Our electronics assembly sites store moisture-sensitive components, device trays and boxed wafers between shifts. We need a floor-standing dry cabinet with separate bays, kept dry by the house nitrogen.

1. We take 60 cabinets a year.
2. Ten separate bays of at least 130 L each. Opening one must leave the others closed.
3. Over everything that stands out: at most 2,400 mm wide, 850 mm deep (it goes lengthwise through a 900 mm doorway) and 1,900 mm high. At most 400 kg empty.
4. Two shelves in each bay, for 25 kg each, moved up or down without tools in steps of 30 mm or less. They take JEDEC trays, 322.6 x 135.9 mm. As delivered, no shelf is above 1,600 mm.
5. Contents are lit and visible with the doors shut. Each bay shows its humidity and has its own set point.
6. Below 5% RH, and back there within 20 minutes after one door shuts, in a room at 50% RH.
7. Doors open at least 100 degrees with at most 50 N. Fully open, they bear a further 50 N at the handle.
8. Nitrogen, 99.995%, arrives on the right at 4 to 6 bar with a G1/4 male end. Loss of power must stop the gas.
9. Flow is set and read at the front with the panel flowmeters our sites stock: 10 to 100 L/min, 1/8 NPT ports 139.7 mm apart, 10-32 inserts 88.9 mm apart. A meter left fully open must not push a door open.
10. Mains is 230 V by a C13 cord at the rear, under 100 W, with no mains voltage in doors or bays.
11. Windows, and surfaces that contents rest on, must drain static charge to earth.
12. Rooms are at 15 to 35 °C. All surfaces are wiped with dilute alcohol. Floors are uneven by up to 10 mm.
13. The gas valves and control electronics must be serviceable with all bays shut.

## Design

## What the brief loads

- **Weight.** 500 kg of contents on a cabinet of about 359 kg makes 859 kg. On an uneven floor two feet can carry nearly all of it, so one foot sees about 430 kg.
- **Shelf.** 25 kg is about 250 N, or 62.5 N at each of four supports.
- **Door.** 50 N at a handle 379 mm from the hinge axis is 19 N m on the stop.
- **Gas.** Everything up to the bays' valves must bear 6 bar, in case the regulator fails. A bay must also pass the flow of a fully open meter without opening its door.

## Fitting ten bays into the envelope

| Choice | Taken | Alternatives, and why they lose |
|---|---|---|
| Arrangement | five columns, two rows, 420 mm pitch | One row at this pitch is 4,200 mm wide. Three rows under 1,900 mm have a pitch of 522 mm above a 334 mm floor. A shelf halfway up the top bay is then at 1,640 mm, over the limit. |
| Bay walls | one tank with shared partitions | Separate boxes double four partitions and five decks. That adds about 39 kg, for 398 kg against 400. |
| Door closing | magnetic bellows seal | A latch and bulb seal press unevenly round the frame, and a door left unlatched leaks. |
| Flow | four meters | One meter for all makes ten bays queue, 14 minutes each. Ten meters mean ten needles to keep set. |
| Window | dissipative PVC, 6 mm | Ten glass panes add 13 kg, and plain glass doesn't drain charge. Dissipative polycarbonate takes water only, not alcohol. |

The gas valves, power supply and controller go in a base under the bays, with panels in front and hatches behind. Each bay is 419 mm wide and 533 mm deep. The lower ones are 659 mm high (147 L), the upper ones 678 mm (151 L).

The frame is 25.4 mm square tube with a 2 mm wall; only the rear stile is wider, at 38.1 mm. Partitions and decks enter slots in the front and back sheets by tabs, so the tank locates itself before welding.

## A door that holds itself shut and clears the shelves

The seal pulls 35 N/m along about 1.8 m of centreline: 63 N. Lifted evenly, that needs 63 × 196 / 379 = 33 N at the handle. The seal needs a magnetic land, so the front sheet is ferritic 430, 1.52 mm thick. The rest of the tank is 304.

At 90 degrees the seal's back edge would stand 0.7 mm inside the line of a 324 mm shelf. At 110 degrees it clears by 5 mm, so the hinges stop there. If one hinge takes the whole 19 N m, its lug face, 4 × 8 mm at a mean radius of 6 mm, sees 19,000 / 6 / 32 = 99 MPa. On the door, each hinge leaf is welded to a 12.7 mm square bar, which leads the torque into the door's top or bottom flange.

The pane lies between a conductive gasket and a sponge cushion. Standoffs 18 mm long set the liner's distance and squeeze the cushion from 12 to 8.3 mm, or 31%. The gasket also drains the pane's charge to the door.

## Shelves that lift before they slide

Clips hook into slots at 24 mm pitch. A clip takes 62.5 N at 33 mm from its upright, and its 32 mm heel turns that into 64 N against the upright. Notches 7 mm deep drop the shelf over its clips, so it can't slide out by accident.

Under an even load, across its width, through a row of 16 holes and without help from the end flanges, the shelf sees 250 × 324 / 8 / 65 mm³ = 156 MPa. Annealed 304 yields at about 205 MPa. Stacked in the middle, 25 kg would make that 250 × 324 / 4 / 65 = 312 MPa, so a rib stands on edge across the underside, welded to the sheet and to both lips. Its section of 3.04 × 15.8 mm has 3.04 × 15.8² / 6 = 126 mm³, and takes the whole load alone at 250 × 324 / 4 / 126 = 161 MPa. The holes let the gas fall through.

## Gas: dry one bay, spare the rest

A filter regulator outside the right side, set to 2 bar, feeds a manifold and four meters. Its bowl must be aluminium, since alcohol can crack the usual polycarbonate one under pressure. Two equal meter panels flank the control panel, with two meters each. Three meters serve one column each; the second from the left serves two.

Alcohol can crack the acrylic flowmeters under pressure, so a guard of clear PVC encloses each one, knob included. The flow is read through it. Its weight lies in front of the panel, so two thumb screws hold it rather than pegs. To set the flow, they are undone by hand and the guard comes off. With the guard off, the meter takes water only.

Each bay has a spring-closed solenoid valve with a 4 mm orifice. Its 1.2 mm lift opens π × 4 × 1.2 = 15 mm², more than the orifice's 12.6 mm², so the meter's needle remains the throttle. Eight 3 mm jets spread the gas up the bay's back, and a low relief valve lets it out behind the tank. Each bay's relief valve and humidity probe screw from behind into a 5 mm plate, welded all round to the inner back; with their flanges inside, they could only come out through an open bay.

At 25 L/min, a mixed 151 L bay falls from 50% to 5% RH in 151 / 25 × ln 10 = 14 minutes.

I estimate 140 Pa in a bay at 100 L/min. Over the 356 × 568 mm inside the seal's centreline that is 28 N, against 63 N of pull. But 100 L/min is only the end of the scale, and a needle fully open at 2 bar may pass more. The seal lets go at 63 / (0.356 × 0.568) = 312 Pa. If the measured flow brings a bay near that, each meter's feed needs a fixed orifice.

Four meters at full scale let 4 × 100 = 400 L/min of nitrogen into the room, where it can suffocate someone. An oxygen monitor and a spring-closed valve therefore come in the box; neither is modelled yet. The site fits the valve where the nitrogen enters the room, since the bays' valves can't stop a leak from a meter or hose. Below 19.5% oxygen the monitor sounds an alarm and cuts the valve's power. The room's air change is still missing: it has to be worked out at each site for a torn main hose, which can pass the regulator's rated 500 L/min or more.

## Mains below, 12 V above

The mains runs sleeved on welded saddles under the base's roof, apart from the 12 V wiring on the floor, and comes down only to the inlet, the mains switch and the supply. Ten lamps and ten coils at 3 W, eleven displays at 0.84 W and ten probes at 0.1 W make 70 W. That is about 80 W at the plug with a supply of 88% efficiency.

## Pieces, materials and processes at 60 a year

| Family | Material | Process and what it asks |
|---|---|---|
| Frame tubes (37) | 304 | saw, drill, mill the cable slots, TIG weld; square cuts |
| Skins, panels, doors, liners, tank sheets | 304, 1.21 mm | laser and brake; one inside radius of 1.6 mm, open corners |
| Jamb | 430, 1.52 mm | laser |
| Shelves (20), uprights (40) | 304, 1.21 mm | turret punch and brake; repeated like holes |
| Shelf clips (80), shelf ribs (20) | 304, 3.04 mm | laser, tumble |
| Plenum covers (10) | 304, 1.21 mm | punch and emboss |
| Foot bushes, inlet bosses, coupling | 304 | turn from bar |
| Rear plates (10) | 304, 5 mm | laser, mill the threads |
| Valve blocks (5), manifold | aluminium 6061-T6, anodised | mill, drill, tap; straight galleries |
| Panes (10) | static-dissipative PVC, 6 mm | router; rounded corners |
| Meter guards (4) | clear PVC, 3 mm | router, cement |
| Hinge bars (20) | 304 | saw from square bar |
| Display lenses (11) | smoked glass, 2 mm | cut, grind the edges |
| Lens seals (11) | foam tape | laser |
| Display and controller boards | FR4 | etch, place, solder |

Dedicated press tools don't suit 300 of each door a year.

Acrylic and polycarbonate take water only, so what is wiped with alcohol is made of other things: PVC panes, glass lenses, lamps with a glass front and nylon rockers.

**Bought:** hinges, seals, gasket and cushion profiles, pulls, meters, regulator, valve operators, relief valves, probes, lamps, supply, fittings, hoses, feet, ducts and fasteners, and the oxygen monitor with its valve. The meters, valve operators, fittings and hoses are rated at 6.9 bar or more, so a failed regulator overloads none of these.

## Order of assembly

1. Weld the lower frame with its bushes and base floor.
2. Slot and weld the tank, lower it in, close the frame and add skins and hinge halves. Brush, passivate and seal the seams.
3. Fit feet, probes, relief valves, lamps and glands.
4. Fit gas parts, supply, controller and ducts; lay the looms.
5. Fit the control panel, already wired, then the meter panels and hoses. Test for leaks.
6. Add clips, and shelves with their ribs welded on. Build each door on the bench, hang it and couple its cable.
7. Add covers, hatches and meter guards; test earthing, insulation and drying.

## Check against the brief

| Need | Verdict |
|---|---|
| 1. 60 a year | met: sheet, tube and bar are worked on general machines |
| 2. Ten bays, 130 L | met: 147 L at the smallest, each behind its own door |
| 3. Size, mass | met: 2,174 × 743 × 1,700 mm, 359 kg |
| 4. Shelves | 24 mm steps, 324 × 395 mm and highest at 1,422 mm: met; 25 kg met by the sums when spread (156 MPa) or stacked in the middle on the rib (161 MPa), but not shown for a stack near the front or back edge, where the 17 mm end flange, and the two nearest clips at up to 125 N each, have to be worked out; the rib is still to be tested |
| 5. Light, view, readings, set points | met: a window, lamp, display and keys for each bay |
| 6. Humidity | to be tested; 14 minutes assumes full mixing and dry walls |
| 7. Doors | 110 degrees met; 33 N to open and the stop's strength to be tested |
| 8. Gas inlet, power loss | met: G1/4 female port on the right; springs shut the valves |
| 9. Meters | ports and inserts met; reading near full scale to be measured and corrected; door to be tested with the meter fully open, beyond its scale if it goes there |
| 10. Mains | met: C14 inlet, about 80 W, 12 V in doors and bays |
| 11. Static | to be tested through gasket, hinges and shelf clips |
| 12. Room, cleaning, floor | temperature to be tested; the cabinet moves 3 mm down and 10 mm up on its feet with 12 mm of thread left, met; alcohol met, by PVC panes, glass lenses and lamp fronts, nylon rockers, and guards over the flowmeters |
| 13. Service | met for solenoid valves, supply and controller, by hatches and front panels, and for relief valves and probes, behind the rear covers; **missed** for door displays, which need their own bay open |

Door displays must come out at the front, for which the room above the window has to be worked out.

Trade-offs I accept:

- Four bays share the second meter. If all are opened together, the last is dry again after about an hour.
- The seal's hinge side is drawn about 2 mm sideways as it closes, and the bellows must take that.
- A lamp's contacts must be drawn from their housing to pass the gland.
- Cables inside the closed posts have few holds, and ties are spaced for a cabinet that stands still.

Still open:

- the room's air change, and the oxygen monitor with its valve, which the model that follows doesn't have: these hold up the cabinet's release
- the flow of a fully open meter, and how far the floats read low near full scale: both must be measured before release, and the reading corrected
- the shelf and its clips under a 25 kg stack near the front or back edge: this holds up delivery, not a test cabinet
- door displays that come out at the front, which the model that follows doesn't have: these hold up delivery, not a test cabinet

design.py (build123d, millimetres) builds the pieces and their assembly, and ends with product, the parts list, where each made piece names the folder of its shop programs. Its other words: bodies: what moves as one, the first standing still; joins: how the copies of a body hold; joints: a tree, each at 0 in the pose drawn; stops: copies that meet at the end of a range; order: each copy with the way it comes from, and how far; show: about six seconds of the product at work; carries: the load of its use; yearly: how many are made in a year; spec: the ratings, loads, sizes and flows of such a product; harnesses: wires and cables with their ends, holds and runs, cut to length. Part 1 of 3:

FILE: design.py
"""Ten-bay nitrogen dry cabinet: welded stainless body, ten glazed doors, gas and controls in the base."""
import math

from build123d import *


X, Y, Z, NX, NY, NZ = (1, 0, 0), (0, 1, 0), (0, 0, 1), (-1, 0, 0), (0, -1, 0), (0, 0, -1)

# Stock
T, BEND_R = 1.21, 1.6  # 18 gauge sheet and its inside bend radius
FOLD = T + BEND_R
TUBE, WALL, TUBE_R = 25.4, 2, 3  # square frame tube
HALF = TUBE / 2
SCREW_HOLE = 5.2  # wide clearance for M4

# Frame; its front face is y = 0
PITCH, DEPTH, HEIGHT, FOOT_H = 420, 650, 1700, 50
COLUMNS = [PITCH * i for i in range(-2, 3)]
POSTS = [PITCH * (i - 2.5) for i in range(6)]
END_X, REAR_Y = POSTS[-1], DEPTH - HALF
LOW_Z, MID_Z, TOP_Z = FOOT_H + HALF, 320, HEIGHT - T - HALF  # rail centres
RAIL_L, CROSS_L = 2 * END_X - TUBE, DEPTH - 2 * TUBE
MULLION_L, STRUT_L = TOP_Z - MID_Z - TUBE, MID_Z - LOW_Z - TUBE
POST_L = HEIGHT - FOOT_H - T
SILL_Z, BASE_Z = MID_Z + HALF, (LOW_Z + MID_Z) / 2
STRUTS = [(x, y) for x in POSTS[2:4] for y in (70, 605)]
FOOT_XS = (-1022, 0, 1022)
FEET = [(x, y) for y in (HALF, REAR_Y) for x in FOOT_XS]
BUSH_D, BUSH_L, BUSH_RIM_D, BUSH_RIM, BUSH_HOLE, FOOT_THREAD = 18.8, 20, 25, 2, 19, 12
SKIN_D, SEAM = 9, 0.6  # a skin is pushed into its lower front corner; the welds bridge the fit-up gap on the far sides
SKIN_W, SKIN_Y, SKIN_ZS = CROSS_L - SEAM, (DEPTH - SEAM) / 2, ((LOW_Z + MID_Z - SEAM) / 2, (MID_Z + TOP_Z - SEAM) / 2)

# Bays
ROWS = [656, 1316]  # window centres
BAYS = [(x, z) for z in ROWS for x in COLUMNS]
BACK_Y = 560  # inner back; tubes and wires rise behind it
JAMB_T = 1.52  # 16 gauge
BAY_D, BAY_Y = BACK_Y - TUBE - JAMB_T, (BACK_Y + TUBE + JAMB_T) / 2
TANK_W, TANK_Z = 2 * END_X + 6, (MID_Z + TOP_Z) / 2
BAY_FLOOR = SILL_Z + T - ROWS[0]  # this and the places in a bay are taken from the window's centre
DECK_W, DECK_D = PITCH - T - 0.2, 15  # between their tabs the partitions give to the tolerance of its bends
OPENING = (334, 546, 10)  # in the jamb
TAB, TAB_SLOT, WALL_TABS, DECK_TABS = 20, (20.5, T + 0.25), (-600, -200, 200, 600), (-150, 150)  # locate partitions and decks
UPRIGHT_W, UPRIGHT_D, UPRIGHT_L, UPRIGHT_Z, UPRIGHT_YS = 25, 15, 580, -20, (125, 450)
SLOT, SLOT_PITCH, SLOT_COUNT = (3.4, 12), 24, 23
SHELF_W, SHELF_L, SHELF_H, SHELF_LIP, SHELF_SLOTS = 324, 395, 17, 10, (-3, 5)
SHELF_Y, CLIP_SPAN = sum(UPRIGHT_YS) / 2, UPRIGHT_YS[1] - UPRIGHT_YS[0]
SHELF_NOTCH = 7  # width and depth; drops over a clip
SHELF_HOLE, SHELF_GRID = 8, (21, 38, 16, 8)  # perforation; the even count leaves the middle to the rib
CLIP_T, CLIP_LEDGE, CLIP_HEEL = 3.04, 2, 32
CLIP_X = (PITCH - T) / 2 - UPRIGHT_D
INLET_AT, RELIEF_AT, PROBE_AT = (170, 160), (-60, -270), (-140, -250)  # in the inner back
CEILINGS = [(x, z - T) for z in (ROWS[1] + BAY_FLOOR, TOP_Z - HALF) for x in COLUMNS]
LEAD_AT = (185, -15)  # from the ceiling: the lamp's lead runs above the window's sight
JET_D, JET_PITCH, JET_COUNT = 3, 48, 8
PLENUM, RIB, RIB_H = (420, 50), (390, 24, 6), 3  # behind the jets
BOSS_D, BOSS_L, SPIGOT_D = 20, 10, 14
BOSS_Y = BACK_Y + 2 * T + RIB_H
RELIEF_D, RELIEF_LIFT, PROBE_D, GLAND_D = 40, 5, 16, 12
REAR_PLATE, REAR_PLATE_T, REAR_PLATE_AT = (140, 70), 5, (-98, -268)  # behind the inner back; holds a bay's relief valve and probe
REAR_SEAT = T + REAR_PLATE_T  # from the bay's side of the inner back to where they seat
LAMP, LAMP_Y = (20, 540, 10), 75  # behind the jamb

# Doors, from the window's centre on the outer face
DOOR_GAP, DOOR_D, DOOR_TOP, DOOR_BOTTOMS = 2.5, 19, 355, (-321, -303)
DOOR_W = PITCH - TUBE - 2 * DOOR_GAP
WINDOW = (344, 586, 36)  # outside of the black gasket; the next sizes are insets from it
RIM_IN, PANE_IN, SKIN_IN, GASKET_IN, SIGHT_IN = 4, 5.5, 11.5, 14, 24
LIP, RIM_H, PANE_T, CUSHION_T = 2.5, 4, 6, 12  # section of the glazing
PANE_Z = -T - LIP
SPACER_D, SPACER_L, LINER_D, LINER_IN = 7.1, 18, 12.7, T + 0.3  # liner
LINER_Z = -T - SPACER_L
DOOR_SCREWS = [(x, y) for x in (-168, 168) for y in (289, -289)]  # the first is a tall stud
TIE_HOLE, TIE_NUT_D, TIE_Y, TIE_ZS = 3.6, 4.2, 12, (-96, 96)  # screws that tie the liner to the door's long sides
BAR, BAR_L = 12.7, 165  # square bar behind each hinge
SEAL, SEAL_W, SEAL_H = (370, 582, 26), 14, 7
PULL_L, PULL_W, PULL_H, PULL_BAR, PULL_AT = 118, 18, 32, 11, (-183, -10)
PULL_HOLES = [side * (PULL_L - PULL_BAR) / 2 for side in (-1, 1)]
PULL_THREAD_L = 9
HINGE_D, HINGE_L, HINGE_ZS = 16, 86, (-208, 214)
HINGE_PIN_D, HINGE_PIN_L, SWING, LUG, LUG_H = 8, 24, 110, 120, 8  # the stop lug is a sector of the knuckle
LEAF_IN, LEAF_Z, LEAF_H = 3.5, 9, 33  # the door's leaf is let into its edge
HINGE_X, HINGE_Y = (DOOR_W + DOOR_GAP) / 2, -HINGE_D / 2 - 0.5
HEADER_Y, BUTTON_XS, BUTTON_D = 326, (135, 161), 16
DIGIT_CUT, LENS_T, LENS_SEAL_T, DOOR_LENS = (66, 31), 2, 1, (92, 46)
BOARD_T, BOARD_HOLE, DISPLAY_BOARD, DISPLAY_HOLES = 1.6, 3.4, (190, 46), (-40, 40)
STANDOFF_D, STANDOFF_L = 4.2, 10
LEAD_D, LEAD_HOLE, LEAD_Y, LEAD_Z = 4, 8, 11, 145  # the cable leaves the door's edge by an elbow
LEAD_OUT, LEAD_R, LEAD_GRIP = 12, 15, 12  # the elbow's reach, its bend, and the leg that grips the jacket
LOOP_SLOT, LOOP_Z, LOOP_X = (300, 16), 5, DOOR_W / 2 + LEAD_OUT  # in the post: the cable hangs there and twists along the hinge
GUIDE_Z, PLUG_Z, PLUG_CLIP_Z, PLUG_D = -55, -105, -116, 11  # one clip ends the loop, another holds the door's M8 coupling
GUIDE_BASE, GUIDE_L, GUIDE_WALL = (10, 10, 1), 6, 1.2
PASS_X, PASS_ZS = 214.5, (100, -95)  # two more clips keep the upper door's cable off the lower door's loop
REED_Z, REED_L, MAGNET_D, MAGNET_L, LINER_NOTCH = 308, 14, 8, 5, (8, 16)
LOOM_HOLE, LOOM_NOTCH = 16, (26, 7)  # the cables drop straight into the base, past notches in its panels

# Base panels, from the middle of the base's front
CENTRE_W, PANEL_GAP, PANEL_TOP_GAP, PANEL_D, RETURN = 444, 1.5, 2.5, 21, 20
PANEL_H, PANEL_Z = STRUT_L - PANEL_TOP_GAP, -PANEL_TOP_GAP / 2
METER_W = (RAIL_L - CENTRE_W) / 2 - 2 * PANEL_GAP
METER_PANEL_X = (RAIL_L + CENTRE_W) / 4
METER_SCREW_X, CENTRE_SCREW_X, CLINCH_D, RAIL_HOLES = 330, 158, 5.4, (6, 12)  # pins above, screws from below
PIN_D, PIN_L, PIN_SLOT = 5, 6, (12, 5.5)
SLEEVE_L = 25  # a spacer under the head passes the foot rail's lower wall and bears on the upper
PANEL_SCREWS = [x + side * dx for x, dx in ((-METER_PANEL_X, METER_SCREW_X), (METER_PANEL_X, METER_SCREW_X), (0, CENTRE_SCREW_X)) for side in (-1, 1)]
METER, METER_SPAN, METER_PORTS, METER_INSERTS, METER_AXIS = (38, 165.1, 32), 376, 139.7, 88.9, 18
METERS = [side * METER_PANEL_X + dx for side in (-1, 1) for dx in (-METER_SPAN / 2, METER_SPAN / 2)]
FLOAT_D, FLOAT_STOPS = 6, (-52, 58)
GUARD, GUARD_T, GUARD_TAB = (50, 176, 59), 3, 22  # hood over a meter and its knob
GUARD_SCREWS = [(-14, 102), (14, 102)]  # in the guard's tab, from the meter's middle
NEEDLE_PITCH, NEEDLE_TURNS, NEEDLE_SET = 0.5, 6, 2  # it stands two turns open
MAIN_LENS, MAIN_LENS_Y, KEYPAD, KEYPAD_Y = (120, 56), 33, (124, 36), -25
ROCKER, ROCKER_CUT, ROCKER_BODY, ROCKER_X, ROCKER_Y = (37, 57), (33, 52), (32.7, 51.7), 146, 25

# Gas parts in the base
G8, G8_PITCH, G8_DRILL, G8_DEEP = 9.73, 0.907, 8.8, 10  # G1/8, ISO 228; depths include the tap's lead
G4, G4_PITCH, G4_DRILL, G4_DEEP = 13.16, 1.337, 11.8, 15.5  # G1/4, ISO 228
NPT, NPT_PITCH, NPT_DEEP = 10.29, 0.941, 8  # 1/8 NPT ports of the flowmeters
PLATE_Z = LOW_Z + HALF + T  # top of the base floor
METER_Z = 186
SUPPLY_Z, FEED_Z = METER_Z - METER_PORTS / 2, METER_Z + METER_PORTS / 2
HOSE, HOSE_R, HOSE_STOP, ELBOW_H = 9.525, 48, 2, 16
RISER_Y = BOSS_Y + BOSS_L + ELBOW_H
BLOCK, STATIONS, BLOCK_SCREWS = (90, 38.1, 25.4), (20, -20), (-38, 38)
VALVE_Z, GALLERY_Y, OUTLET_Y, GALLERY_D, END_BORE_L, OUTLET_L = 12.7, 11.5, 26, 6, 13, 17
VALVE_THREAD, VALVE_DEEP, VALVE_NOSE, CAVITY_D, SEAT_Y, ORIFICE, LIFT = 12, 7.5, 4.5, 11, 15, 4, 1.2  # M12 x 1 cavity
SEAT_D, SEAT_H, SEAT_R = 4.6, 0.8, 0.762  # raised rim round the orifice, and its root
BLOCKS, BLOCK_Y = [x + INLET_AT[0] - STATIONS[0] for x in COLUMNS], RISER_Y - OUTLET_Y
MANIFOLD, MANIFOLD_Y, BRANCHES, MANIFOLD_SCREWS = (38.1, 100, 50.8), 220, (-20, 20), (-12.5, 12.5)
HEADER_Z, HEADER_D, HEADER_L, MAIN_BORE_L, COUNTERBORE_D = SUPPLY_Z - PLATE_Z, 8, 76, 19, 8
INLET_PANEL, MAINS_Z, MAINS_CUT, MAINS_BODY, MAINS_SCREWS, BOOT_L = (160, STRUT_L - SEAM, 20), 150, (27.5, 32), (27.1, 31.6), (-20, 20), 55
BOOT_NECK, BOOT_BORE = 10, 6
SIDE_X, GAS_Y, GAS_Z = END_X + HALF, 545, 230  # the regulator stands outside the right side, its gauge to the front
COUPLING_D, COUPLING_L, COUPLING_RIM, NIPPLE_HEX, REGULATOR = 20, 28, (25, 3), 6, 40
REGULATOR_X = SIDE_X + COUPLING_RIM[1] + NIPPLE_HEX + REGULATOR / 2

# Electrics in the base
CONTROLLER, CONTROLLER_AT = (240, 120), (-230, 340)
CONTROLLER_HOLES = [(x, y) for x in (-115, 0, 115) for y in (-50, 50)]
SOCKET_XS = sorted(side * (16 + 21 * i) for side in (-1, 1) for i in range(5))
SOCKET_Y, TERMINAL_X, POWER_Y, SWITCH_Y, PANEL_SOCKET = 52, 112, 16, -4, (112, -26)
BUS_SOCKET, KEY_SOCKET = (89, -10), (89, 10)
SUPPLY, SUPPLY_AT = (129, 97, 30), (300, 370)
SUPPLY_SCREWS = [(8 - SUPPLY[0] / 2, 9.5 * i, SUPPLY[2] - 13) for i in range(-3, 4)]  # from the front: -V, -V, +V, +V, earth, neutral, live
INLET_TABS, INLET_D = {"L": (-7, 3), "N": (7, 3), "PE": (0, 7)}, 24
SWITCH_TABS, SWITCH_D = {"1": (7, 10), "2": (7, -10), "3": (-7, 10), "4": (-7, -10)}, 20  # 1 closes on 2, and 3 on 4
COIL_SOCKET, PROBE_TAIL, KEYPAD_D = (0, 17, 25), 18, 8
SUPPLY_HOLES = [(x, y) for x in (-52.5, 52.5) for y in (-38.5, 38.5)]
SUPPLY_PLATE, PLATE_HOLES = (130, 140), [(40, -62), (-40, 62)]
EARTH_X, RING_L, RING_H = 100, 19, 4.5
EARTHS = [(-70, 535), (EARTH_X, 425), (EARTH_X, 50), (EARTH_X, HALF)]  # one ring to a stud: inlet, supply, and both ends of the control panel's strap

# Ducts and tie points
DUCT_L, DUCT_W, DUCT_H, DUCT_T, DUCT_GAP = 600, 40, 30, 1.5, 1  # in lengths that pass the hatches
DUCT_SLOT, DUCT_PITCH, DUCT_SILL, DUCT_BEAD, DUCT_HOLES, DUCT_RIVET_D = 10, 20, 4, 0.5, (-200, 200), 4
DOOR_DUCT, BAY_DUCT = (130, 140), (70, 480)  # the middles of two rows of three
DUCTS = [(x + i * DUCT_L, y) for x, y in (DOOR_DUCT, BAY_DUCT) for i in (-1, 0, 1)]
TIE_SIZES = {"Tie saddle": (30, 10, 4), "Tie base": (28, 28, 4.7), "Tie mount": (12.5, 12.5, 3.2)}
SADDLE_T, SADDLE_SPAN = 0.8, 8
LAMP_TIES = {"first": 115, "second": 245, "third": 375, "fourth": 505}  # along the ceiling
TAIL_TIE, TAIL_PLUG_Z = (95, -50), -88  # behind the inner back, from the ceiling
LOOM_X, LOOM_ZS, PROBE_TIE = 60, {"top": 150, "middle": -70, "low": -290}, (-25, -215)  # behind the inner back
DROP_XS, DROP_Y, LOOM_Y = (-620, -180, 240, 620, 1000), 95, 515  # where the cables of each column reach the floor
FAN_XS, FAN_YS = (-320, -280, -220, -180, -140), (225, 446)  # where they leave the ducts for the controller
PANEL_LOOM_X, PANEL_FAN_Y = -80, 260
ROOF_TIES, MAINS_BRANCH, MAINS_FOOT = {f"roof {n}": 620 - 100 * n for n in range(1, 6)}, (110, 395), (180, 395)  # the mains, under the base's roof and down to the supply
FEED_TIES = {"supply out": 180, "feed": 60, "board in": -60}  # from the supply to the controller
DOOR_TIES = {"left": (-100, 299, X), "right": (45, 299, X), "head": (145, 307, X), "stile": (177.5, 179, NZ)}
PANEL_TIES = {"keys": (60, -31, X), "bus right": (70, -9, X), "bus left": (-70, -9, X), "panel": (-110, 50, Z)}

# Rear covers over the bays and hatches in the base, from the middle of each
STILE_W, STILE_X, INLET_NUT_X = 38.1, 9.5, 62
COVER_X, COVER_SPAN, COVER_ROWS = (END_X + STILE_X) / 2, END_X - STILE_X, (-600, -200, 200, 600)
HATCH_X, HATCH_SPAN, HATCH_ROWS = (END_X + INLET_NUT_X) / 2, END_X - INLET_NUT_X, (-80, 80)
COVER_ZS, HATCH_ZS = [TANK_Z + z for z in COVER_ROWS], [BASE_Z + z for z in HATCH_ROWS]
COVER_SCREWS = [(END_X, z) for z in HATCH_ZS + COVER_ZS] + [(STILE_X, z) for z in COVER_ZS] + [(INLET_NUT_X, z) for z in HATCH_ZS]
COVER_LAP, COVER_D, COVER_GAP, COVER_SLOT, GRIP_XS = 8.5, 20, 3, (7, SCREW_HOLE), (-300, 300)
COVER_NUT_D, COVER_NUT_HEAD = 6, 1
COVER_Y = DEPTH + COVER_NUT_HEAD + T
VENT, VENT_GRID, VENT_Z = (60, 5), (80, 16, 6, 3), 560

UP = (Align.CENTER, Align.CENTER, Align.MIN)
DOWN = (Align.CENTER, Align.CENTER, Align.MAX)


# Frame tubes: length, width, and holes through one wall as (place, inward direction, diameter)
def magnet_holes(z0):
    return [((HALF, LEAD_Y - HALF, z + REED_Z - z0), NX, MAGNET_D + 0.1) for z in ROWS]


def rail_holes(xs, d, sides=(-1, 1)):
    return [((side * HALF, 0, RAIL_L / 2 + x), (-side, 0, 0), d) for side in sides for x in xs]


FOOT_HOLES = rail_holes(FOOT_XS, BUSH_HOLE, sides=[1])
LOOP_SLOTS = {name: [z + LOOP_Z - z0 for z in ROWS] for name, z0 in (("right_post", FOOT_H), ("mullion", SILL_Z))}
TUBES = {
    "left_post": (POST_L, TUBE, magnet_holes(FOOT_H)),
    "right_post": (POST_L, TUBE, [((-HALF, 0, BASE_Z + PANEL_Z - FOOT_H), X, LOOM_HOLE)]),
    "rear_post": (POST_L, TUBE, [((0, HALF, z - FOOT_H), NY, COVER_NUT_D) for z in HATCH_ZS + COVER_ZS]),
    "mullion": (MULLION_L, TUBE, magnet_holes(SILL_Z)),
    "rear_stile": (MULLION_L, STILE_W, [((x, HALF, z - SILL_Z), NY, COVER_NUT_D) for x in (-STILE_X, STILE_X) for z in COVER_ZS]),
    "rail": (RAIL_L, TUBE, []),
    "sill_rail": (RAIL_L, TUBE, rail_holes(POSTS[1:5], LOOM_HOLE)),
    "front_foot_rail": (RAIL_L, TUBE, FOOT_HOLES + rail_holes(PANEL_SCREWS, RAIL_HOLES[0], [-1]) + rail_holes(PANEL_SCREWS, RAIL_HOLES[1], [1])),
    "rear_foot_rail": (RAIL_L, TUBE, FOOT_HOLES),
    "cross_tube": (CROSS_L, TUBE, []),
    "strut": (MID_Z - HALF - PLATE_Z, TUBE, []),
}


def make_frame_tube(name):
    length, width, holes = TUBES[name]
    with BuildPart() as tube:
        with BuildSketch():
            RectangleRounded(width, TUBE, TUBE_R)
            RectangleRounded(width - 2 * WALL, TUBE - 2 * WALL, TUBE_R - WALL, mode=Mode.SUBTRACT)
        extrude(amount=length)
        for at, way, d in holes:
            with Locations(Plane(at, z_dir=way)):
                Cylinder(d / 2, TUBE_R + 0.5, align=UP, mode=Mode.SUBTRACT)
        for z in LOOP_SLOTS.get(name, []):
            with BuildSketch(Plane.YZ), Locations((0, z)):
                SlotOverall(*LOOP_SLOT, rotation=90)
            extrude(amount=-HALF, mode=Mode.SUBTRACT)
    return tube.part


# Sheet metal: the outer face lies on z = 0 and the flanges point to -z
def folded(length, *outside):
    """A strip along x, folded to a line of (y, z) points on its outside."""
    with BuildPart() as strip:
        with BuildSketch(Plane.YZ):
            with BuildLine():
                FilletPolyline(*outside, radius=FOLD)
                offset(amount=T, side=Side.RIGHT)
            make_face()
        extrude(amount=length / 2, both=True)
    return strip.part


def channel(length, width, depth, lip=0):
    line = [(-width / 2, -depth), (-width / 2, 0), (width / 2, 0), (width / 2, -depth)]
    return folded(length, *([(lip - width / 2, -depth), *line, (width / 2 - lip, -depth)] if lip else line))


def pan(w, h, depth, lip=0):
    """Four flanges; lip turns the two along x inward."""
    with BuildPart() as tray:
        add(channel(w - 2 * FOLD, h, depth, lip))
        add(channel(h - 2 * FOLD, w, depth), rotation=(0, 0, 90))
    return tray.part


def make_top_skin():
    """Lies on the top rails and caps the posts."""
    with BuildPart() as skin:
        with BuildSketch():
            RectangleRounded(2 * END_X + TUBE - WALL, DEPTH - WALL, TUBE_R - WALL / 2)
        extrude(amount=-T)
    return skin.part


def make_side_skin():
    return pan(SKIN_W, MULLION_L - SEAM, SKIN_D)


def make_base_skin():
    return pan(SKIN_W, STRUT_L - SEAM, SKIN_D)


def make_inlet_skin():
    with BuildPart() as skin:
        add(make_base_skin())
        with Locations((GAS_Y - SKIN_Y, GAS_Z - SKIN_ZS[0])):
            Hole(COUPLING_D / 2 + 0.15)
    return skin.part


def tabbed(width, places):
    """Tabs on the front and back edges enter slots in the jamb and the inner back."""
    with BuildSketch() as outline:
        Rectangle(BAY_D, width)
        with Locations(*[(0, y) for y in places]):
            Rectangle(BAY_D + 2 * T, TAB)
    return outline.sketch


def make_deck():
    outline = tabbed(PITCH, DECK_TABS)
    with BuildPart() as deck:
        add(channel(DEPTH, DECK_W, DECK_D))
        extrude(outline, amount=2 * DECK_D, both=True, mode=Mode.INTERSECT)
    return deck.part


def make_tank_plate():
    """Floor and ceiling of the bays."""
    with BuildPart() as plate:
        Box(TANK_W, BAY_D, T, align=DOWN)
    return plate.part


def make_partition():
    outline = tabbed(MULLION_L - 2 * T, WALL_TABS)
    with BuildPart() as partition:
        extrude(outline, amount=-T)
    return partition.part


def tab_slots():
    with Locations(*[(x, z) for x in POSTS for z in WALL_TABS]):
        Rectangle(*TAB_SLOT, rotation=90, mode=Mode.SUBTRACT)
    with Locations(*[(x + dx, ROWS[1] + BAY_FLOOR - T / 2 - TANK_Z) for x in COLUMNS for dx in DECK_TABS]):
        Rectangle(*TAB_SLOT, mode=Mode.SUBTRACT)


def make_jamb():
    """Ferritic sheet behind the posts, to which the door seals cling."""
    with BuildPart() as jamb:
        with BuildSketch():
            Rectangle(TANK_W, MULLION_L)
            with Locations(*[(x, z - TANK_Z) for x, z in BAYS]):
                RectangleRounded(*OPENING, mode=Mode.SUBTRACT)
            tab_slots()
        extrude(amount=-JAMB_T)
    return jamb.part


def make_inner_back():
    with BuildPart() as back:
        with BuildSketch():
            Rectangle(TANK_W, MULLION_L)
            for (dx, dz), d in ((RELIEF_AT, RELIEF_D + 1), (PROBE_AT, PROBE_D + 1)):
                with Locations(*[(x + dx, z + dz - TANK_Z) for x, z in BAYS]):
                    Circle(d / 2, mode=Mode.SUBTRACT)
            with Locations(*[(x + INLET_AT[0], z - TANK_Z) for x, z in BAYS]), GridLocations(0, JET_PITCH, 1, JET_COUNT):
                Circle(JET_D / 2, mode=Mode.SUBTRACT)
            with Locations(*shifted(LEAD_AT, [(x, z - TANK_Z) for x, z in CEILINGS])):
                Circle(GLAND_D / 2 + 0.2, mode=Mode.SUBTRACT)
            tab_slots()
        extrude(amount=-T)
    return back.part


def make_plenum_cover():
    """Its embossed rib leads the gas along a bay's row of jets."""
    length, width, r = RIB
    with BuildPart() as cover:
        Box(*PLENUM, T, align=UP)
        for z, mode in ((T, Mode.ADD), (0, Mode.SUBTRACT)):
            with BuildSketch(Plane.XY.offset(z)):
                RectangleRounded(length + 2 * RIB_H, width + 2 * RIB_H, r + RIB_H)
            extrude(amount=RIB_H, taper=45, mode=mode)
        with Locations((INLET_AT[1], 0)):
            Hole(SPIGOT_D / 2 + 0.1)
    return cover.part


def shifted(at, places):
    return [(at[0] + x, at[1] + y) for x, y in places]


GAS_SCREWS = [(x + dx, RISER_Y) for x in BLOCKS for dx in BLOCK_SCREWS] + [(x, MANIFOLD_Y) for x in MANIFOLD_SCREWS]
PLATE_SCREWS = shifted(SUPPLY_AT, PLATE_HOLES)
DUCT_RIVETS = [(x + dx, y) for x, y in DUCTS for dx in DUCT_HOLES]


def make_base_floor():
    """Drawn underside up; the wide holes clear the screw heads under the supply's plate."""
    with BuildPart() as floor:
        add(folded(2 * END_X, (TUBE, -RETURN), (TUBE, 0), (TUBE + CROSS_L, 0)))
        for d, places in ((CLINCH_D, GAS_SCREWS + PLATE_SCREWS), (STANDOFF_D, shifted(CONTROLLER_AT, CONTROLLER_HOLES)), (9, shifted(SUPPLY_AT, SUPPLY_HOLES)),
                          (4, EARTHS[:-1]), (DUCT_RIVET_D, DUCT_RIVETS)):
            with Locations(*[(-x, y) for x, y in places]):
                Hole(d / 2)
    return floor.part


def make_supply_plate():
    """Screwed under the supply on the bench, and to the floor from above."""
    with BuildPart() as plate:
        with BuildSketch():
            RectangleRounded(*SUPPLY_PLATE, 3)
        extrude(amount=-T)
        for d, places in ((3.6, SUPPLY_HOLES), (SCREW_HOLE, PLATE_HOLES)):
            with Locations(*places):
                Hole(d / 2)
    return plate.part


def rear_panel(span, opening, rows, vent_z):
    """Its lower flange stands on a rail while the screws go in."""
    width, height = span + 2 * COVER_LAP, opening - COVER_GAP
    flanged = channel(width + 2, height, COVER_D)
    with BuildPart() as cover:
        with Locations((0, -COVER_GAP / 2)):
            add(flanged)
        with BuildSketch():
            with Locations((0, -COVER_GAP / 2)):
                RectangleRounded(width, height - 2 * FOLD - 4, 3)
                Rectangle(span - 60, opening)
            with Locations(*[(side * span / 2, z) for side in (-1, 1) for z in rows]):
                SlotOverall(*COVER_SLOT, mode=Mode.SUBTRACT)
            with Locations((0, vent_z)), GridLocations(*VENT_GRID):
                SlotOverall(*VENT, mode=Mode.SUBTRACT)
        extrude(amount=2 * COVER_D, both=True, mode=Mode.INTERSECT)
    return cover.part


def make_rear_cover():
    with BuildPart() as cover:
        add(rear_panel(COVER_SPAN, MULLION_L, COVER_ROWS, VENT_Z))
        with Locations(*[(x, z) for x in GRIP_XS for z in PULL_HOLES]):
            Hole(2.4)
    return cover.part


def make_base_hatch():
    return rear_panel(HATCH_SPAN, STRUT_L, HATCH_ROWS, 0)


def make_inlet_panel():
    blank = pan(*INLET_PANEL)
    with BuildPart() as panel:
        with Locations((0, -SEAM / 2)):
            add(blank)
        with BuildSketch():
            with Locations(*[(side * INLET_NUT_X, z) for side in (-1, 1) for z in HATCH_ROWS]):
                Circle(COVER_NUT_D / 2)
            with Locations((0, MAINS_Z - BASE_Z)):
                Rectangle(*MAINS_CUT)  # IEC 60320 C14 with fuse
                with Locations(*[(x, 0) for x in MAINS_SCREWS]):
                    Circle(1.8)
        extrude(amount=-T, mode=Mode.SUBTRACT)
    return panel.part


def base_panel(width, screw_x, notches):
    """Hooks over two pins under the sill rail, stands on the foot rail and is screwed through it from below."""
    blank, (notch_w, notch_from) = pan(width, PANEL_H, PANEL_D), LOOM_NOTCH
    with BuildPart() as panel, Locations((0, PANEL_Z)):
        add(blank)
        with Locations(*[(x, y, -notch_from) for x, y in notches]):
            Box(notch_w, notch_w, PANEL_D, align=DOWN, mode=Mode.SUBTRACT)
        with BuildSketch(Plane.XZ), Locations((-screw_x, -HALF), (screw_x, -HALF)):
            Circle(CLINCH_D / 2)
        extrude(amount=PANEL_H, mode=Mode.SUBTRACT)
        with BuildSketch(Plane.XZ), Locations((-screw_x, -HALF), (screw_x, -HALF)):
            SlotOverall(*PIN_SLOT)
        extrude(amount=-PANEL_H, mode=Mode.SUBTRACT)
    return panel.part


def make_meter_panel():
    with BuildPart() as panel:
        add(base_panel(METER_W, METER_SCREW_X, [(0, PANEL_H / 2), (METER_W / 2, 0)]))
        for d, apart in ((22, METER_PORTS), (5.5, METER_INSERTS)):
            with Locations((0, METER_Z - BASE_Z)), GridLocations(METER_SPAN, apart, 2, 2):
                Hole(d / 2, 2 * T)
        with Locations(*[(x + dx, METER_Z + dz - BASE_Z) for x in (-METER_SPAN / 2, METER_SPAN / 2) for dx, dz in GUARD_SCREWS]):
            Hole(CLINCH_D / 2, 2 * T)  # for the guards' nuts
    return panel.part


def display_cutout():
    with BuildSketch() as cutout:
        RectangleRounded(*DIGIT_CUT, 1)
        with Locations(*[(x, 0) for x in DISPLAY_HOLES]):
            Circle(STANDOFF_D / 2)
    return cutout.sketch


def make_control_panel():
    cutout = display_cutout()
    with BuildPart() as panel:
        add(base_panel(CENTRE_W, CENTRE_SCREW_X, [(x, PANEL_H / 2) for x in POSTS[2:4]]))
        with BuildSketch():
            with Locations((0, MAIN_LENS_Y)):
                add(cutout)
            with Locations((-ROCKER_X, ROCKER_Y), (ROCKER_X, ROCKER_Y)):
                Rectangle(*ROCKER_CUT)
            with Locations((0, KEYPAD_Y)):
                SlotOverall(26, 8)  # for the keypad's plug
        extrude(amount=-T, mode=Mode.SUBTRACT)
        with Locations(Plane((EARTH_X, -STRUT_L / 2, -HALF), z_dir=NY)):
            Hole(2, 2 * T)  # for the earth stud
    return panel.part


def make_shelf():
    with BuildPart() as shelf:
        add(pan(SHELF_L, SHELF_W, SHELF_H, SHELF_LIP))
        with GridLocations(*SHELF_GRID):
            Hole(SHELF_HOLE / 2, 2 * T)
        with Locations((0, 0, -SHELF_H)), GridLocations(CLIP_SPAN, 0, 2, 1):
            Box(SHELF_NOTCH, SHELF_W, SHELF_NOTCH, align=UP, mode=Mode.SUBTRACT)
    return shelf.part


def make_shelf_rib():
    """Stands on edge across the middle of a shelf's underside, between its lips."""
    with BuildPart() as rib:
        Box(CLIP_T, SHELF_W - 2 * SHELF_LIP - SEAM, SHELF_H - T, align=DOWN)
    return rib.part


def make_upright():
    with BuildPart() as upright:
        add(channel(UPRIGHT_L, UPRIGHT_W, UPRIGHT_D))
        with BuildSketch(), GridLocations(SLOT_PITCH, 0, SLOT_COUNT, 1):
            Rectangle(*SLOT, rotation=90)
        extrude(amount=-T, mode=Mode.SUBTRACT)
    return upright.part


def make_shelf_clip():
    """The neck lies on the slot's lower edge at the origin, the heel bears below the next slot, and the step keeps the shelf in the middle."""
    step, throat = CLIP_X - SHELF_W / 2 - 1.5, -T - 0.3
    with BuildPart() as clip:
        with BuildSketch():
            Polygon((0, 0), (0, -CLIP_HEEL), (5, -CLIP_HEEL), (step + 12, CLIP_LEDGE - 6), (step + 12, CLIP_LEDGE), (step, CLIP_LEDGE), (step, 10), (step - 8, 10), (step - 12, 6.5),
                    (-6, 6.5), (-6, -4.5), (throat - 1, -4.5), (throat, -2), (throat, 0), align=None)
            fillet(vertices().filter_by(lambda v: v.Y > CLIP_LEDGE or v.X > step + 1 or v.X < -5), 1.5)
        extrude(amount=-CLIP_T)
    return clip.part


# Door
def window(inset, mode=Mode.ADD):
    w, h, r = WINDOW
    return RectangleRounded(w - 2 * inset, h - 2 * inset, r - inset, mode=mode)


def tie_holes(width, depth, d):
    with Locations(*[Plane((side * width / 2, y, -depth), z_dir=(side, 0, 0)) for side in (-1, 1) for y in TIE_ZS]):
        Hole(d / 2, 2 * T)


def door(bottom):
    cutout, blank = display_cutout(), pan(DOOR_W, DOOR_TOP - bottom, DOOR_D)
    with BuildPart() as leaf:
        with Locations((0, (DOOR_TOP + bottom) / 2)):
            add(blank)
        with BuildSketch():
            window(SKIN_IN)
            with Locations((0, HEADER_Y)):
                add(cutout)
            with Locations(*[(x, HEADER_Y) for x in BUTTON_XS]):
                Circle(BUTTON_D / 2 + 0.15)
            with Locations(*DOOR_SCREWS, *[(PULL_AT[0], PULL_AT[1] + y) for y in PULL_HOLES]):
                Circle(2.4)
        extrude(amount=-T, mode=Mode.SUBTRACT)
        with Locations(*[(DOOR_W / 2, z + LEAF_Z + LEAF_H / 2) for z in HINGE_ZS]):
            Box(2 * LEAF_IN, LEAF_H + 0.4, DOOR_D, align=DOWN, mode=Mode.SUBTRACT)
        with Locations(Plane((DOOR_W / 2, LEAD_Z, -LEAD_Y), z_dir=X), Plane((-DOOR_W / 2, REED_Z, -LEAD_Y), z_dir=NX)):
            Hole(LEAD_HOLE / 2, 2 * T)
        with Locations((DOOR_W / 2, LEAD_Z, -LEAD_Y)):  # the ready-made cable is laid in sideways
            Box(4 * T, LEAD_D, DOOR_D, align=DOWN, mode=Mode.SUBTRACT)
        tie_holes(DOOR_W, TIE_Y, TIE_HOLE)
    return leaf.part


def make_lower_door():
    return door(DOOR_BOTTOMS[0])


def make_upper_door():
    return door(DOOR_BOTTOMS[1])


def make_hinge_bar():
    """Welded to a hinge's leaf, it leads the torque of the stop into the door's top or bottom flange."""
    with BuildPart() as bar:
        Box(BAR, BAR, BAR_L, align=UP)
    return bar.part


def liner(bottom):
    """Nests in the door from behind, clamps the pane and covers the display board."""
    w = DOOR_W - 2 * LINER_IN
    blank = pan(w, DOOR_TOP - bottom - 2 * LINER_IN, LINER_D)
    with BuildPart() as inner:
        with Locations((0, (DOOR_TOP + bottom) / 2)):
            add(blank)
        with BuildSketch():
            window(SIGHT_IN)
            with Locations(*DOOR_SCREWS):
                Circle(SPACER_D / 2)
            with Locations((-w / 2, LEAD_Z), (w / 2, REED_Z)):
                Rectangle(*LINER_NOTCH)
            with Locations(*[(-w / 2, z + LEAF_Z + LEAF_H / 2) for z in HINGE_ZS]):
                Rectangle(LINER_NOTCH[0], LEAF_H + 10)
        extrude(amount=-LINER_D, mode=Mode.SUBTRACT)
        tie_holes(w, -LINER_Z - TIE_Y, TIE_NUT_D)
    return inner.part


def make_lower_liner():
    return liner(DOOR_BOTTOMS[0])


def make_upper_liner():
    return liner(DOOR_BOTTOMS[1])


def make_glazing_gasket():
    """Conductive edge trim: its back lip beds the pane and drains its charge to the door, and its rim centres it."""
    with BuildPart() as gasket:
        for top, height, outer, inner in ((LIP, LIP, 0, GASKET_IN), (0, T, SKIN_IN, GASKET_IN), (-T, LIP, RIM_IN - LIP, GASKET_IN), (-T - LIP, RIM_H, RIM_IN - LIP, RIM_IN)):
            with BuildSketch(Plane.XY.offset(top)):
                window(outer)
                window(inner, Mode.SUBTRACT)
            extrude(amount=-height)
        fillet(edges().group_by(Axis.Z)[-1], 1.5)
    return gasket.part


def make_pane():
    with BuildPart() as pane:
        with BuildSketch():
            window(PANE_IN)
        extrude(amount=-PANE_T)
    return pane.part


def make_pane_cushion():
    """The pane's gas seal: skinned conductive sponge strip, squeezed by 31% at the screws, less between them."""
    with BuildPart() as cushion:
        with BuildSketch():
            window(SKIN_IN)
            window(SIGHT_IN, Mode.SUBTRACT)
        extrude(amount=-CUSHION_T)
    return cushion.part


def lens(size):
    with BuildPart() as plate:
        with BuildSketch():
            RectangleRounded(*size, 1.5)
        extrude(amount=-LENS_T)
    return plate.part


def make_door_lens():
    return lens(DOOR_LENS)


def make_main_lens():
    return lens(MAIN_LENS)


def lens_seal(size):
    """Foam, adhesive on both faces, that bonds a lens over its cut-out."""
    with BuildPart() as frame:
        with BuildSketch():
            RectangleRounded(*size, 1.5)
            RectangleRounded(*DIGIT_CUT, 1, mode=Mode.SUBTRACT)
        extrude(amount=-LENS_SEAL_T)
    return frame.part


def make_door_lens_seal():
    return lens_seal(DOOR_LENS)


def make_main_lens_seal():
    return lens_seal(MAIN_LENS)


# Turned and milled pieces
def turned(*profile):
    """A closed line of (radius, z) points, revolved about z."""
    with BuildPart() as piece:
        with BuildSketch(Plane.XZ):
            with BuildLine():
                Polyline(*profile, close=True)
            make_face()
        revolve(axis=Axis.Z)
    return piece.part


def make_foot_bush():
    r, bore = BUSH_D / 2, FOOT_THREAD / 2
    return turned((bore, -BUSH_RIM), (BUSH_RIM_D / 2, -BUSH_RIM), (BUSH_RIM_D / 2, 0), (r, 0), (r, BUSH_L - 1), (r - 1, BUSH_L), (bore, BUSH_L))


def port(thread, deep, drill, length):
    """A tapped port, sunk from the current places."""
    CounterBoreHole(drill / 2, thread / 2, deep, length)


def make_inlet_boss():
    """Welded on the plenum cover; G1/8 for the elbow."""
    r, spigot, thread = BOSS_D / 2, SPIGOT_D / 2, G8 / 2
    return turned((thread, -T), (spigot, -T), (spigot, 0), (r, 0), (r, BOSS_L), (thread, BOSS_L))


def make_inlet_coupling():
    """G1/4 right through."""
    r, (rim, top), thread = COUPLING_D / 2, COUPLING_RIM, G4 / 2
    end = top - COUPLING_L
    return turned((thread, end), (r - 0.5, end), (r, end + 0.5), (r, 0), (rim / 2, 0), (rim / 2, top), (thread, top))


def make_rear_plate():
    """Welded behind the inner back; a bay's relief valve and probe screw in from behind."""
    middle_x, middle_z = REAR_PLATE_AT
    with BuildPart() as plate:
        Box(*REAR_PLATE, REAR_PLATE_T, align=UP)
        for (x, z), d in ((RELIEF_AT, RELIEF_D), (PROBE_AT, PROBE_D)):
            with Locations((middle_x - x, z - middle_z)):
                Hole(d / 2)
    return plate.part


def make_meter_guard():
    """Hood over a flowmeter and its knob, with a tab for two thumb screws."""
    w, h, depth = GUARD
    with BuildPart() as guard:
        Box(w, h, depth, align=UP)
        chamfer(edges().group_by(Axis.Z)[-1], 1.5)
        Box(w - 2 * GUARD_T, h - 2 * GUARD_T, depth - GUARD_T, align=UP, mode=Mode.SUBTRACT)
        with Locations((0, (h + GUARD_TAB) / 2)):
            Box(w, GUARD_TAB, GUARD_T, align=UP)
        with Locations(*GUARD_SCREWS):
            Hole(SCREW_HOLE / 2)
    return guard.part


def make_valve_block():
    """A gallery runs through two valve cavities; an orifice in each raised seat leads to an outlet on top."""
    length, _, height = BLOCK
    with BuildPart() as moat:
        with BuildSketch(Plane.XY.offset(-SEAT_Y)):
            Circle(CAVITY_D / 2)
            Circle(SEAT_D / 2, mode=Mode.SUBTRACT)
        extrude(amount=-SEAT_H)
        fillet(edges().group_by(Axis.Z)[0], SEAT_R)
    with BuildPart() as block:
        Box(*BLOCK, align=(Align.CENTER, Align.MIN, Align.MIN))
        with Locations(*[Plane((side * length / 2, GALLERY_Y, VALVE_Z), z_dir=(side, 0, 0)) for side in (-1, 1)]):
            port(G8, G8_DEEP, G8_DRILL, END_BORE_L)
            Hole(GALLERY_D / 2, length / 2)
        with Locations(*[Plane((x, 0, VALVE_Z), z_dir=NY) for x in STATIONS]):
            port(VALVE_THREAD, VALVE_DEEP, CAVITY_D, SEAT_Y)
            Hole(ORIFICE / 2, OUTLET_Y)
            add(moat.part, mode=Mode.SUBTRACT)
        with Locations(*[(x, OUTLET_Y, height) for x in STATIONS]):
            port(G8, G8_DEEP, G8_DRILL, OUTLET_L)
        with Locations(*[(x, OUTLET_Y, height) for x in BLOCK_SCREWS]):
            Hole(2.25)
    return block.part


def make_supply_manifold():
    width, length, height = MANIFOLD
    with BuildPart() as manifold:
        Box(*MANIFOLD, align=UP)
        with Locations(Plane((0, length / 2, HEADER_Z), z_dir=Y)):
            port(G4, G4_DEEP, G4_DRILL, MAIN_BORE_L)
            Hole(HEADER_D / 2, HEADER_L)
        with Locations(*[Plane((side * width / 2, y, HEADER_Z), z_dir=(side, 0, 0)) for side in (-1, 1) for y in BRANCHES]):
            port(G8, G8_DEEP, G8_DRILL, width / 2)
        with Locations(*[(x, 0, height) for x in MANIFOLD_SCREWS]):
            CounterBoreHole(2.25, COUNTERBORE_D / 2, height - BLOCK[2])
    return manifold.part


# Bought parts; panel parts seat on z = 0 and face +z
def hexagon(flats, z, height, mode=Mode.ADD):
    outline = Plane.XY.offset(z) * Face(Wire.make_polygon([Vector(flats / math.sqrt(3), 0).rotate(Axis.Z, a) for a in range(0, 360, 60)]))
    extrude(outline, amount=height, dir=Z, mode=mode)


def make_screw(d, length, head, height, key, dome=True):
    with BuildPart() as screw:
        Cylinder(head / 2, height, align=UP)
        fillet(edges().sort_by(Axis.Z)[-1], 0.7 * height if dome else 0.4)
        Cylinder(d / 2, length, align=DOWN)
        hexagon(key, 0.4 * height, height, Mode.SUBTRACT)
    return screw.part


def make_nut(d, flats, height):
    with BuildPart() as nut:
        hexagon(flats, 0, height)
        Hole(d / 2)
    return nut.part


def make_sleeve(d, bore, length):
    return turned((bore / 2, 0), (d / 2, 0), (d / 2, length), (bore / 2, length))


def make_clinch_nut(d, shank, body, height):
    return turned((d / 2, -0.9), (shank / 2, -0.9), (shank / 2, 0), (body / 2, 0), (body / 2, height), (d / 2, height))


def make_hexagon_bolt():
    with BuildPart() as bolt:
        hexagon(7, 0, 2.8)
        Cylinder(2, 35, align=DOWN)
    return bolt.part


def make_panel_pin():
    r = PIN_D / 2
    return turned((0, 0), (r + 0.75, 0), (r + 0.75, 0.8), (r, 0.8), (r, PIN_L - 0.5), (r - 0.5, PIN_L), (0, PIN_L))


def make_door_stud():
    """Holds a corner of the liner and takes a wrist strap."""
    with BuildPart() as stud:
        add(turned((0, -8), (2, -8), (2, 0), (6, 0), (6, 4), (4.5, 4), (4.5, 6), (5, 7), (4.5, 8), (0, 8)))
        hexagon(2.5, 5, 3, Mode.SUBTRACT)
    return stud.part


def make_thumb_screw():
    with BuildPart() as screw:
        add(turned((0, -8), (2, -8), (2, 0), (6, 0), (6, 7), (5, 8), (0, 8)))
        with Locations((0, 0, 2)), PolarLocations(6.5, 12):
            Cylinder(1, 8, align=UP, mode=Mode.SUBTRACT)
    return screw.part


def make_pull():
    with BuildPart() as pull:
        with BuildSketch(Plane.YZ):
            RectangleRounded(PULL_L, 2 * PULL_H, 7)
            RectangleRounded(PULL_L - 2 * PULL_BAR, 2 * (PULL_H - PULL_BAR), 4, mode=Mode.SUBTRACT)
        extrude(amount=PULL_W / 2, both=True)
        fillet(faces().filter_by(Axis.X).edges(), 2.5)
        split(bisect_by=Plane.XY)
        with Locations(*[(0, y) for y in PULL_HOLES]):
            Hole(2, PULL_THREAD_L)
    return pull.part


def make_rivet_nut():
    r = COVER_NUT_D / 2
    return turned((2.35, COVER_NUT_HEAD), (4.5, COVER_NUT_HEAD), (4.5, 0), (r, 0), (r, -10), (2, -10), (2, -5.5), (2.35, -5.5))


def make_countersunk_screw():
    with BuildPart() as screw:
        add(turned((0, 0), (3.36, 0), (1.5, -1.86), (1.5, -10), (0, -10)))
        hexagon(2, -1.2, 2, Mode.SUBTRACT)
    return screw.part


def make_eyelet():
    r = LOOM_HOLE / 2 - 0.05
    with BuildPart() as eyelet:
        add(turned((r - 1, 1), (r + 2, 1), (r + 2, 0), (r, 0), (r, -WALL - 1.5), (r - 1, -WALL - 1.5)))
        fillet(edges().filter_by(GeomType.CIRCLE).group_by(SortBy.RADIUS)[0], 0.9)
    return eyelet.part


def make_cable_elbow():
    """Split strain relief: it snaps into the door's edge, turns the cable down in an easy bend and grips it."""
    r, back = LEAD_HOLE / 2 - 0.05, -T - 2.5
    with BuildLine() as way:
        FilletPolyline((0, 0, back), (0, 0, LEAD_OUT), (0, -LEAD_R - LEAD_GRIP, LEAD_OUT), radius=LEAD_R)
    with BuildPart() as elbow:
        add(turned((0, 1.5), (4.5, 1.5), (4.5, 0), (r, 0), (r, -T), (r + 0.4, -T), (r - 0.2, back), (0, back)))
        for wall, mode in ((1.2, Mode.ADD), (0, Mode.SUBTRACT)):
            with BuildSketch(Plane.XY.offset(back)):
                Circle(LEAD_D / 2 + wall)
            sweep(path=way.line, mode=mode)
    return elbow.part


def make_slot_edging():
    length, width = LOOP_SLOT
    with BuildPart() as edging:
        for top, height, grow in ((0.8, 0.8, 3), (0, WALL, -0.1), (-WALL, 1, 0.7)):
            with BuildSketch(Plane.XY.offset(top)):
                SlotOverall(length + grow, width + grow, rotation=90)
                SlotOverall(length - 1.6, width - 1.6, rotation=90, mode=Mode.SUBTRACT)
            extrude(amount=-height)
    return edging.part


def clip_height(d):
    return GUIDE_BASE[2] + GUIDE_WALL + d / 2


def make_side_clip(d):
    """Grips a cable or plug that lies along y; its mouth, toward -x, faces the post's slot."""
    with BuildPart() as clip:
        Box(*GUIDE_BASE, align=UP)
        with BuildSketch(Plane.XZ), Locations((0, clip_height(d))):
            Circle(d / 2 + GUIDE_WALL)
            Rectangle(3, clip_height(d), align=(Align.CENTER, Align.MAX))
            Circle(d / 2, mode=Mode.SUBTRACT)
            Rectangle(d, 0.75 * d, align=(Align.MAX, Align.CENTER), mode=Mode.SUBTRACT)
        extrude(amount=GUIDE_L / 2, both=True)
    return clip.part


def make_tie_saddle():
    """A bridge of strip on two feet; the bundle lies on it along x, and the tie passes under it."""
    length, width, height = TIE_SIZES["Tie saddle"]
    with BuildPart() as saddle:
        Box(length, width, SADDLE_T, align=UP)
        Box(SADDLE_SPAN, width, height, align=UP)
        fillet(edges().filter_by(Axis.Y).group_by(Axis.Z)[-1], 2 * SADDLE_T)
        Box(SADDLE_SPAN - 2 * SADDLE_T, width, height - SADDLE_T, align=UP, mode=Mode.SUBTRACT)
    return saddle.part


def make_tie_mount(name):
    length, width, height = TIE_SIZES[name]
    with BuildPart() as mount:
        Box(length, width, 1, align=UP)
        Box(length / 2, width / 3, height, align=UP)
        with Locations((0, 0, 1)):
            Box(height, width, height - 2, align=UP, mode=Mode.SUBTRACT)
    return mount.part


def duct_beads():
    """Along the tips of the fingers; the lid snaps over them."""
    with BuildSketch() as beads, Locations((0, DUCT_H - 1)), GridLocations(DUCT_W + 2 * (DUCT_BEAD - 1), 0, 2, 1):
        Circle(1)
    return beads.sketch


def make_duct():
    with BuildPart() as duct:
        with BuildSketch(Plane.YZ):
            Rectangle(DUCT_W, DUCT_H, align=(Align.CENTER, Align.MIN))
            add(duct_beads())
            with Locations((0, DUCT_T)):
                Rectangle(DUCT_W - 2 * DUCT_T, DUCT_H, align=(Align.CENTER, Align.MIN), mode=Mode.SUBTRACT)
        extrude(amount=(DUCT_L - DUCT_GAP) / 2, both=True)
        with Locations((0, 0, DUCT_SILL)), GridLocations(DUCT_PITCH, 0, DUCT_L // DUCT_PITCH, 1):
            Box(DUCT_SLOT, 2 * DUCT_W, DUCT_H, align=UP, mode=Mode.SUBTRACT)
        with Locations(*[(x, 0) for x in DUCT_HOLES]):
            Hole(DUCT_RIVET_D / 2 + 0.3)  # passes the rivet's barb
    return duct.part


def make_duct_lid():
    with BuildPart() as lid:
        with BuildSketch(Plane.YZ):
            with Locations((0, DUCT_H - 1.5)):
                RectangleRounded(DUCT_W + 2.6, 5.4, 0.8)
            Rectangle(DUCT_W + 0.2, DUCT_H, align=(Align.CENTER, Align.MIN), mode=Mode.SUBTRACT)
            add(duct_beads(), mode=Mode.SUBTRACT)
        extrude(amount=(DUCT_L - DUCT_GAP) / 2, both=True)
    return lid.part


def make_duct_rivet():
    r, grip = DUCT_RIVET_D / 2 - 0.05, DUCT_T + T
    return turned((0, 1.5), (3, 1.5), (4.5, 0.5), (4.5, 0), (r, 0), (r, -grip), (r + 0.3, -grip), (r - 0.6, -grip - 4), (0, -grip - 4))


def make_boot(width, height):
    """Threaded on the wires, pushed over the back of a mains part and tied; its neck grips their sleeve."""
    with BuildPart() as boot, Locations((0, 0, -11)):
        Box(width + 3, height + 3, BOOT_L - 11, align=DOWN)
        Cylinder(BOOT_BORE / 2 + 1.5, BOOT_L - 11 + BOOT_NECK, align=DOWN)
        Box(width, height, BOOT_L - 12.5, align=DOWN, mode=Mode.SUBTRACT)
        Hole(BOOT_BORE / 2)
    return boot.part


def make_boot_tie(width, height):
    """Drawn tight, a little into the boot."""
    with BuildPart() as tie, Locations((0, 0, -14)):
        Box(width + 4.8, height + 4.8, 3.6, align=DOWN)
        with Locations((0, height / 2 + 3.5)):
            Box(6, 5, 3.6, align=DOWN)  # head
        Box(width + 2.8, height + 2.8, 3.6, align=DOWN, mode=Mode.SUBTRACT)
    return tie.part

def make_gland():
    r = GLAND_D / 2
    with BuildPart() as gland:
        add(turned((0, -8), (r, -8), (r, 5.5), (8.4, 5.5), (8.4, 16), (r, 22), (0, 22)))
        hexagon(15, 0, 3.5)
        Hole(LEAD_D / 2)
    return gland.part


def make_foot():
    stud = FOOT_THREAD / 2
    with BuildPart() as foot:
        add(turned((0, 0), (31, 0), (31, 3), (33, 3), (33, 10), (29, 14), (12, 18), (9, 21), (stud, 21), (stud, 70), (0, 70)))
        hexagon(14, 21, 7)
    return foot.part


def knuckle_sector(start, sweep, height, mode):
    section = Plane.XZ.rotated((0, 0, start)) * Face(Wire.make_polygon([(0, 0), (HINGE_D / 2, 0), (HINGE_D / 2, height), (0, height)]))
    revolve(section, Axis.Z, sweep, mode=mode)


def make_hinge_pin_half():
    """Its leaf wraps the post's corner and is welded to both faces."""
    with BuildPart() as half:
        Cylinder(HINGE_D / 2, HINGE_L / 2, align=DOWN)
        chamfer(edges().sort_by(Axis.Z)[0], 1)
        Cylinder(HINGE_PIN_D / 2, HINGE_PIN_L, align=UP)
        knuckle_sector(SWING - 10, LUG, LUG_H, Mode.ADD)
        with BuildSketch(Plane.XY.offset(-1)):
            Polygon((-0.75, 0), (7.5, 0), (7.5, -HINGE_Y), (DOOR_GAP / 2, -HINGE_Y), (DOOR_GAP / 2, 25), (-0.75, 25), align=None)
        extrude(amount=3 - HINGE_L / 2)
    return half.part


def make_hinge_socket_half():
    with BuildPart() as half:
        Cylinder(HINGE_D / 2, HINGE_L / 2, align=UP)
        chamfer(edges().sort_by(Axis.Z)[-1], 0.8)
        knuckle_sector(-10, SWING + LUG + 5, LUG_H + 0.5, Mode.SUBTRACT)
        Cylinder(HINGE_PIN_D / 2 + 0.05, HINGE_PIN_L + 1, align=UP, mode=Mode.SUBTRACT)
        with Locations((-DOOR_GAP / 2 - LEAF_IN, 5, LEAF_Z)):
            Box(LEAF_IN + 2, T + BAR - HINGE_Y - 5, LEAF_H, align=Align.MIN)
    return half.part


def make_door_seal():
    """Soft bellows frame round a magnet strip, drawn at its free height."""
    w, h, r = SEAL
    with BuildPart() as seal:
        with BuildSketch():
            RectangleRounded(w, h, r)
            RectangleRounded(w - 2 * SEAL_W, h - 2 * SEAL_W, r - SEAL_W, mode=Mode.SUBTRACT)
        extrude(amount=-SEAL_H)
    return seal.part


def make_piezo_button():
    r = BUTTON_D / 2
    with BuildPart() as button:
        add(turned((0, -11), (r, -11), (r, 0), (9.5, 0), (9.5, 1.5), (8, 3), (6, 3), (5, 2.2), (0, 2.2)))
        with Locations((0, 0, -11)), GridLocations(5, 0, 2, 1):
            Box(0.5, 2.8, 3, align=DOWN)
    return button.part
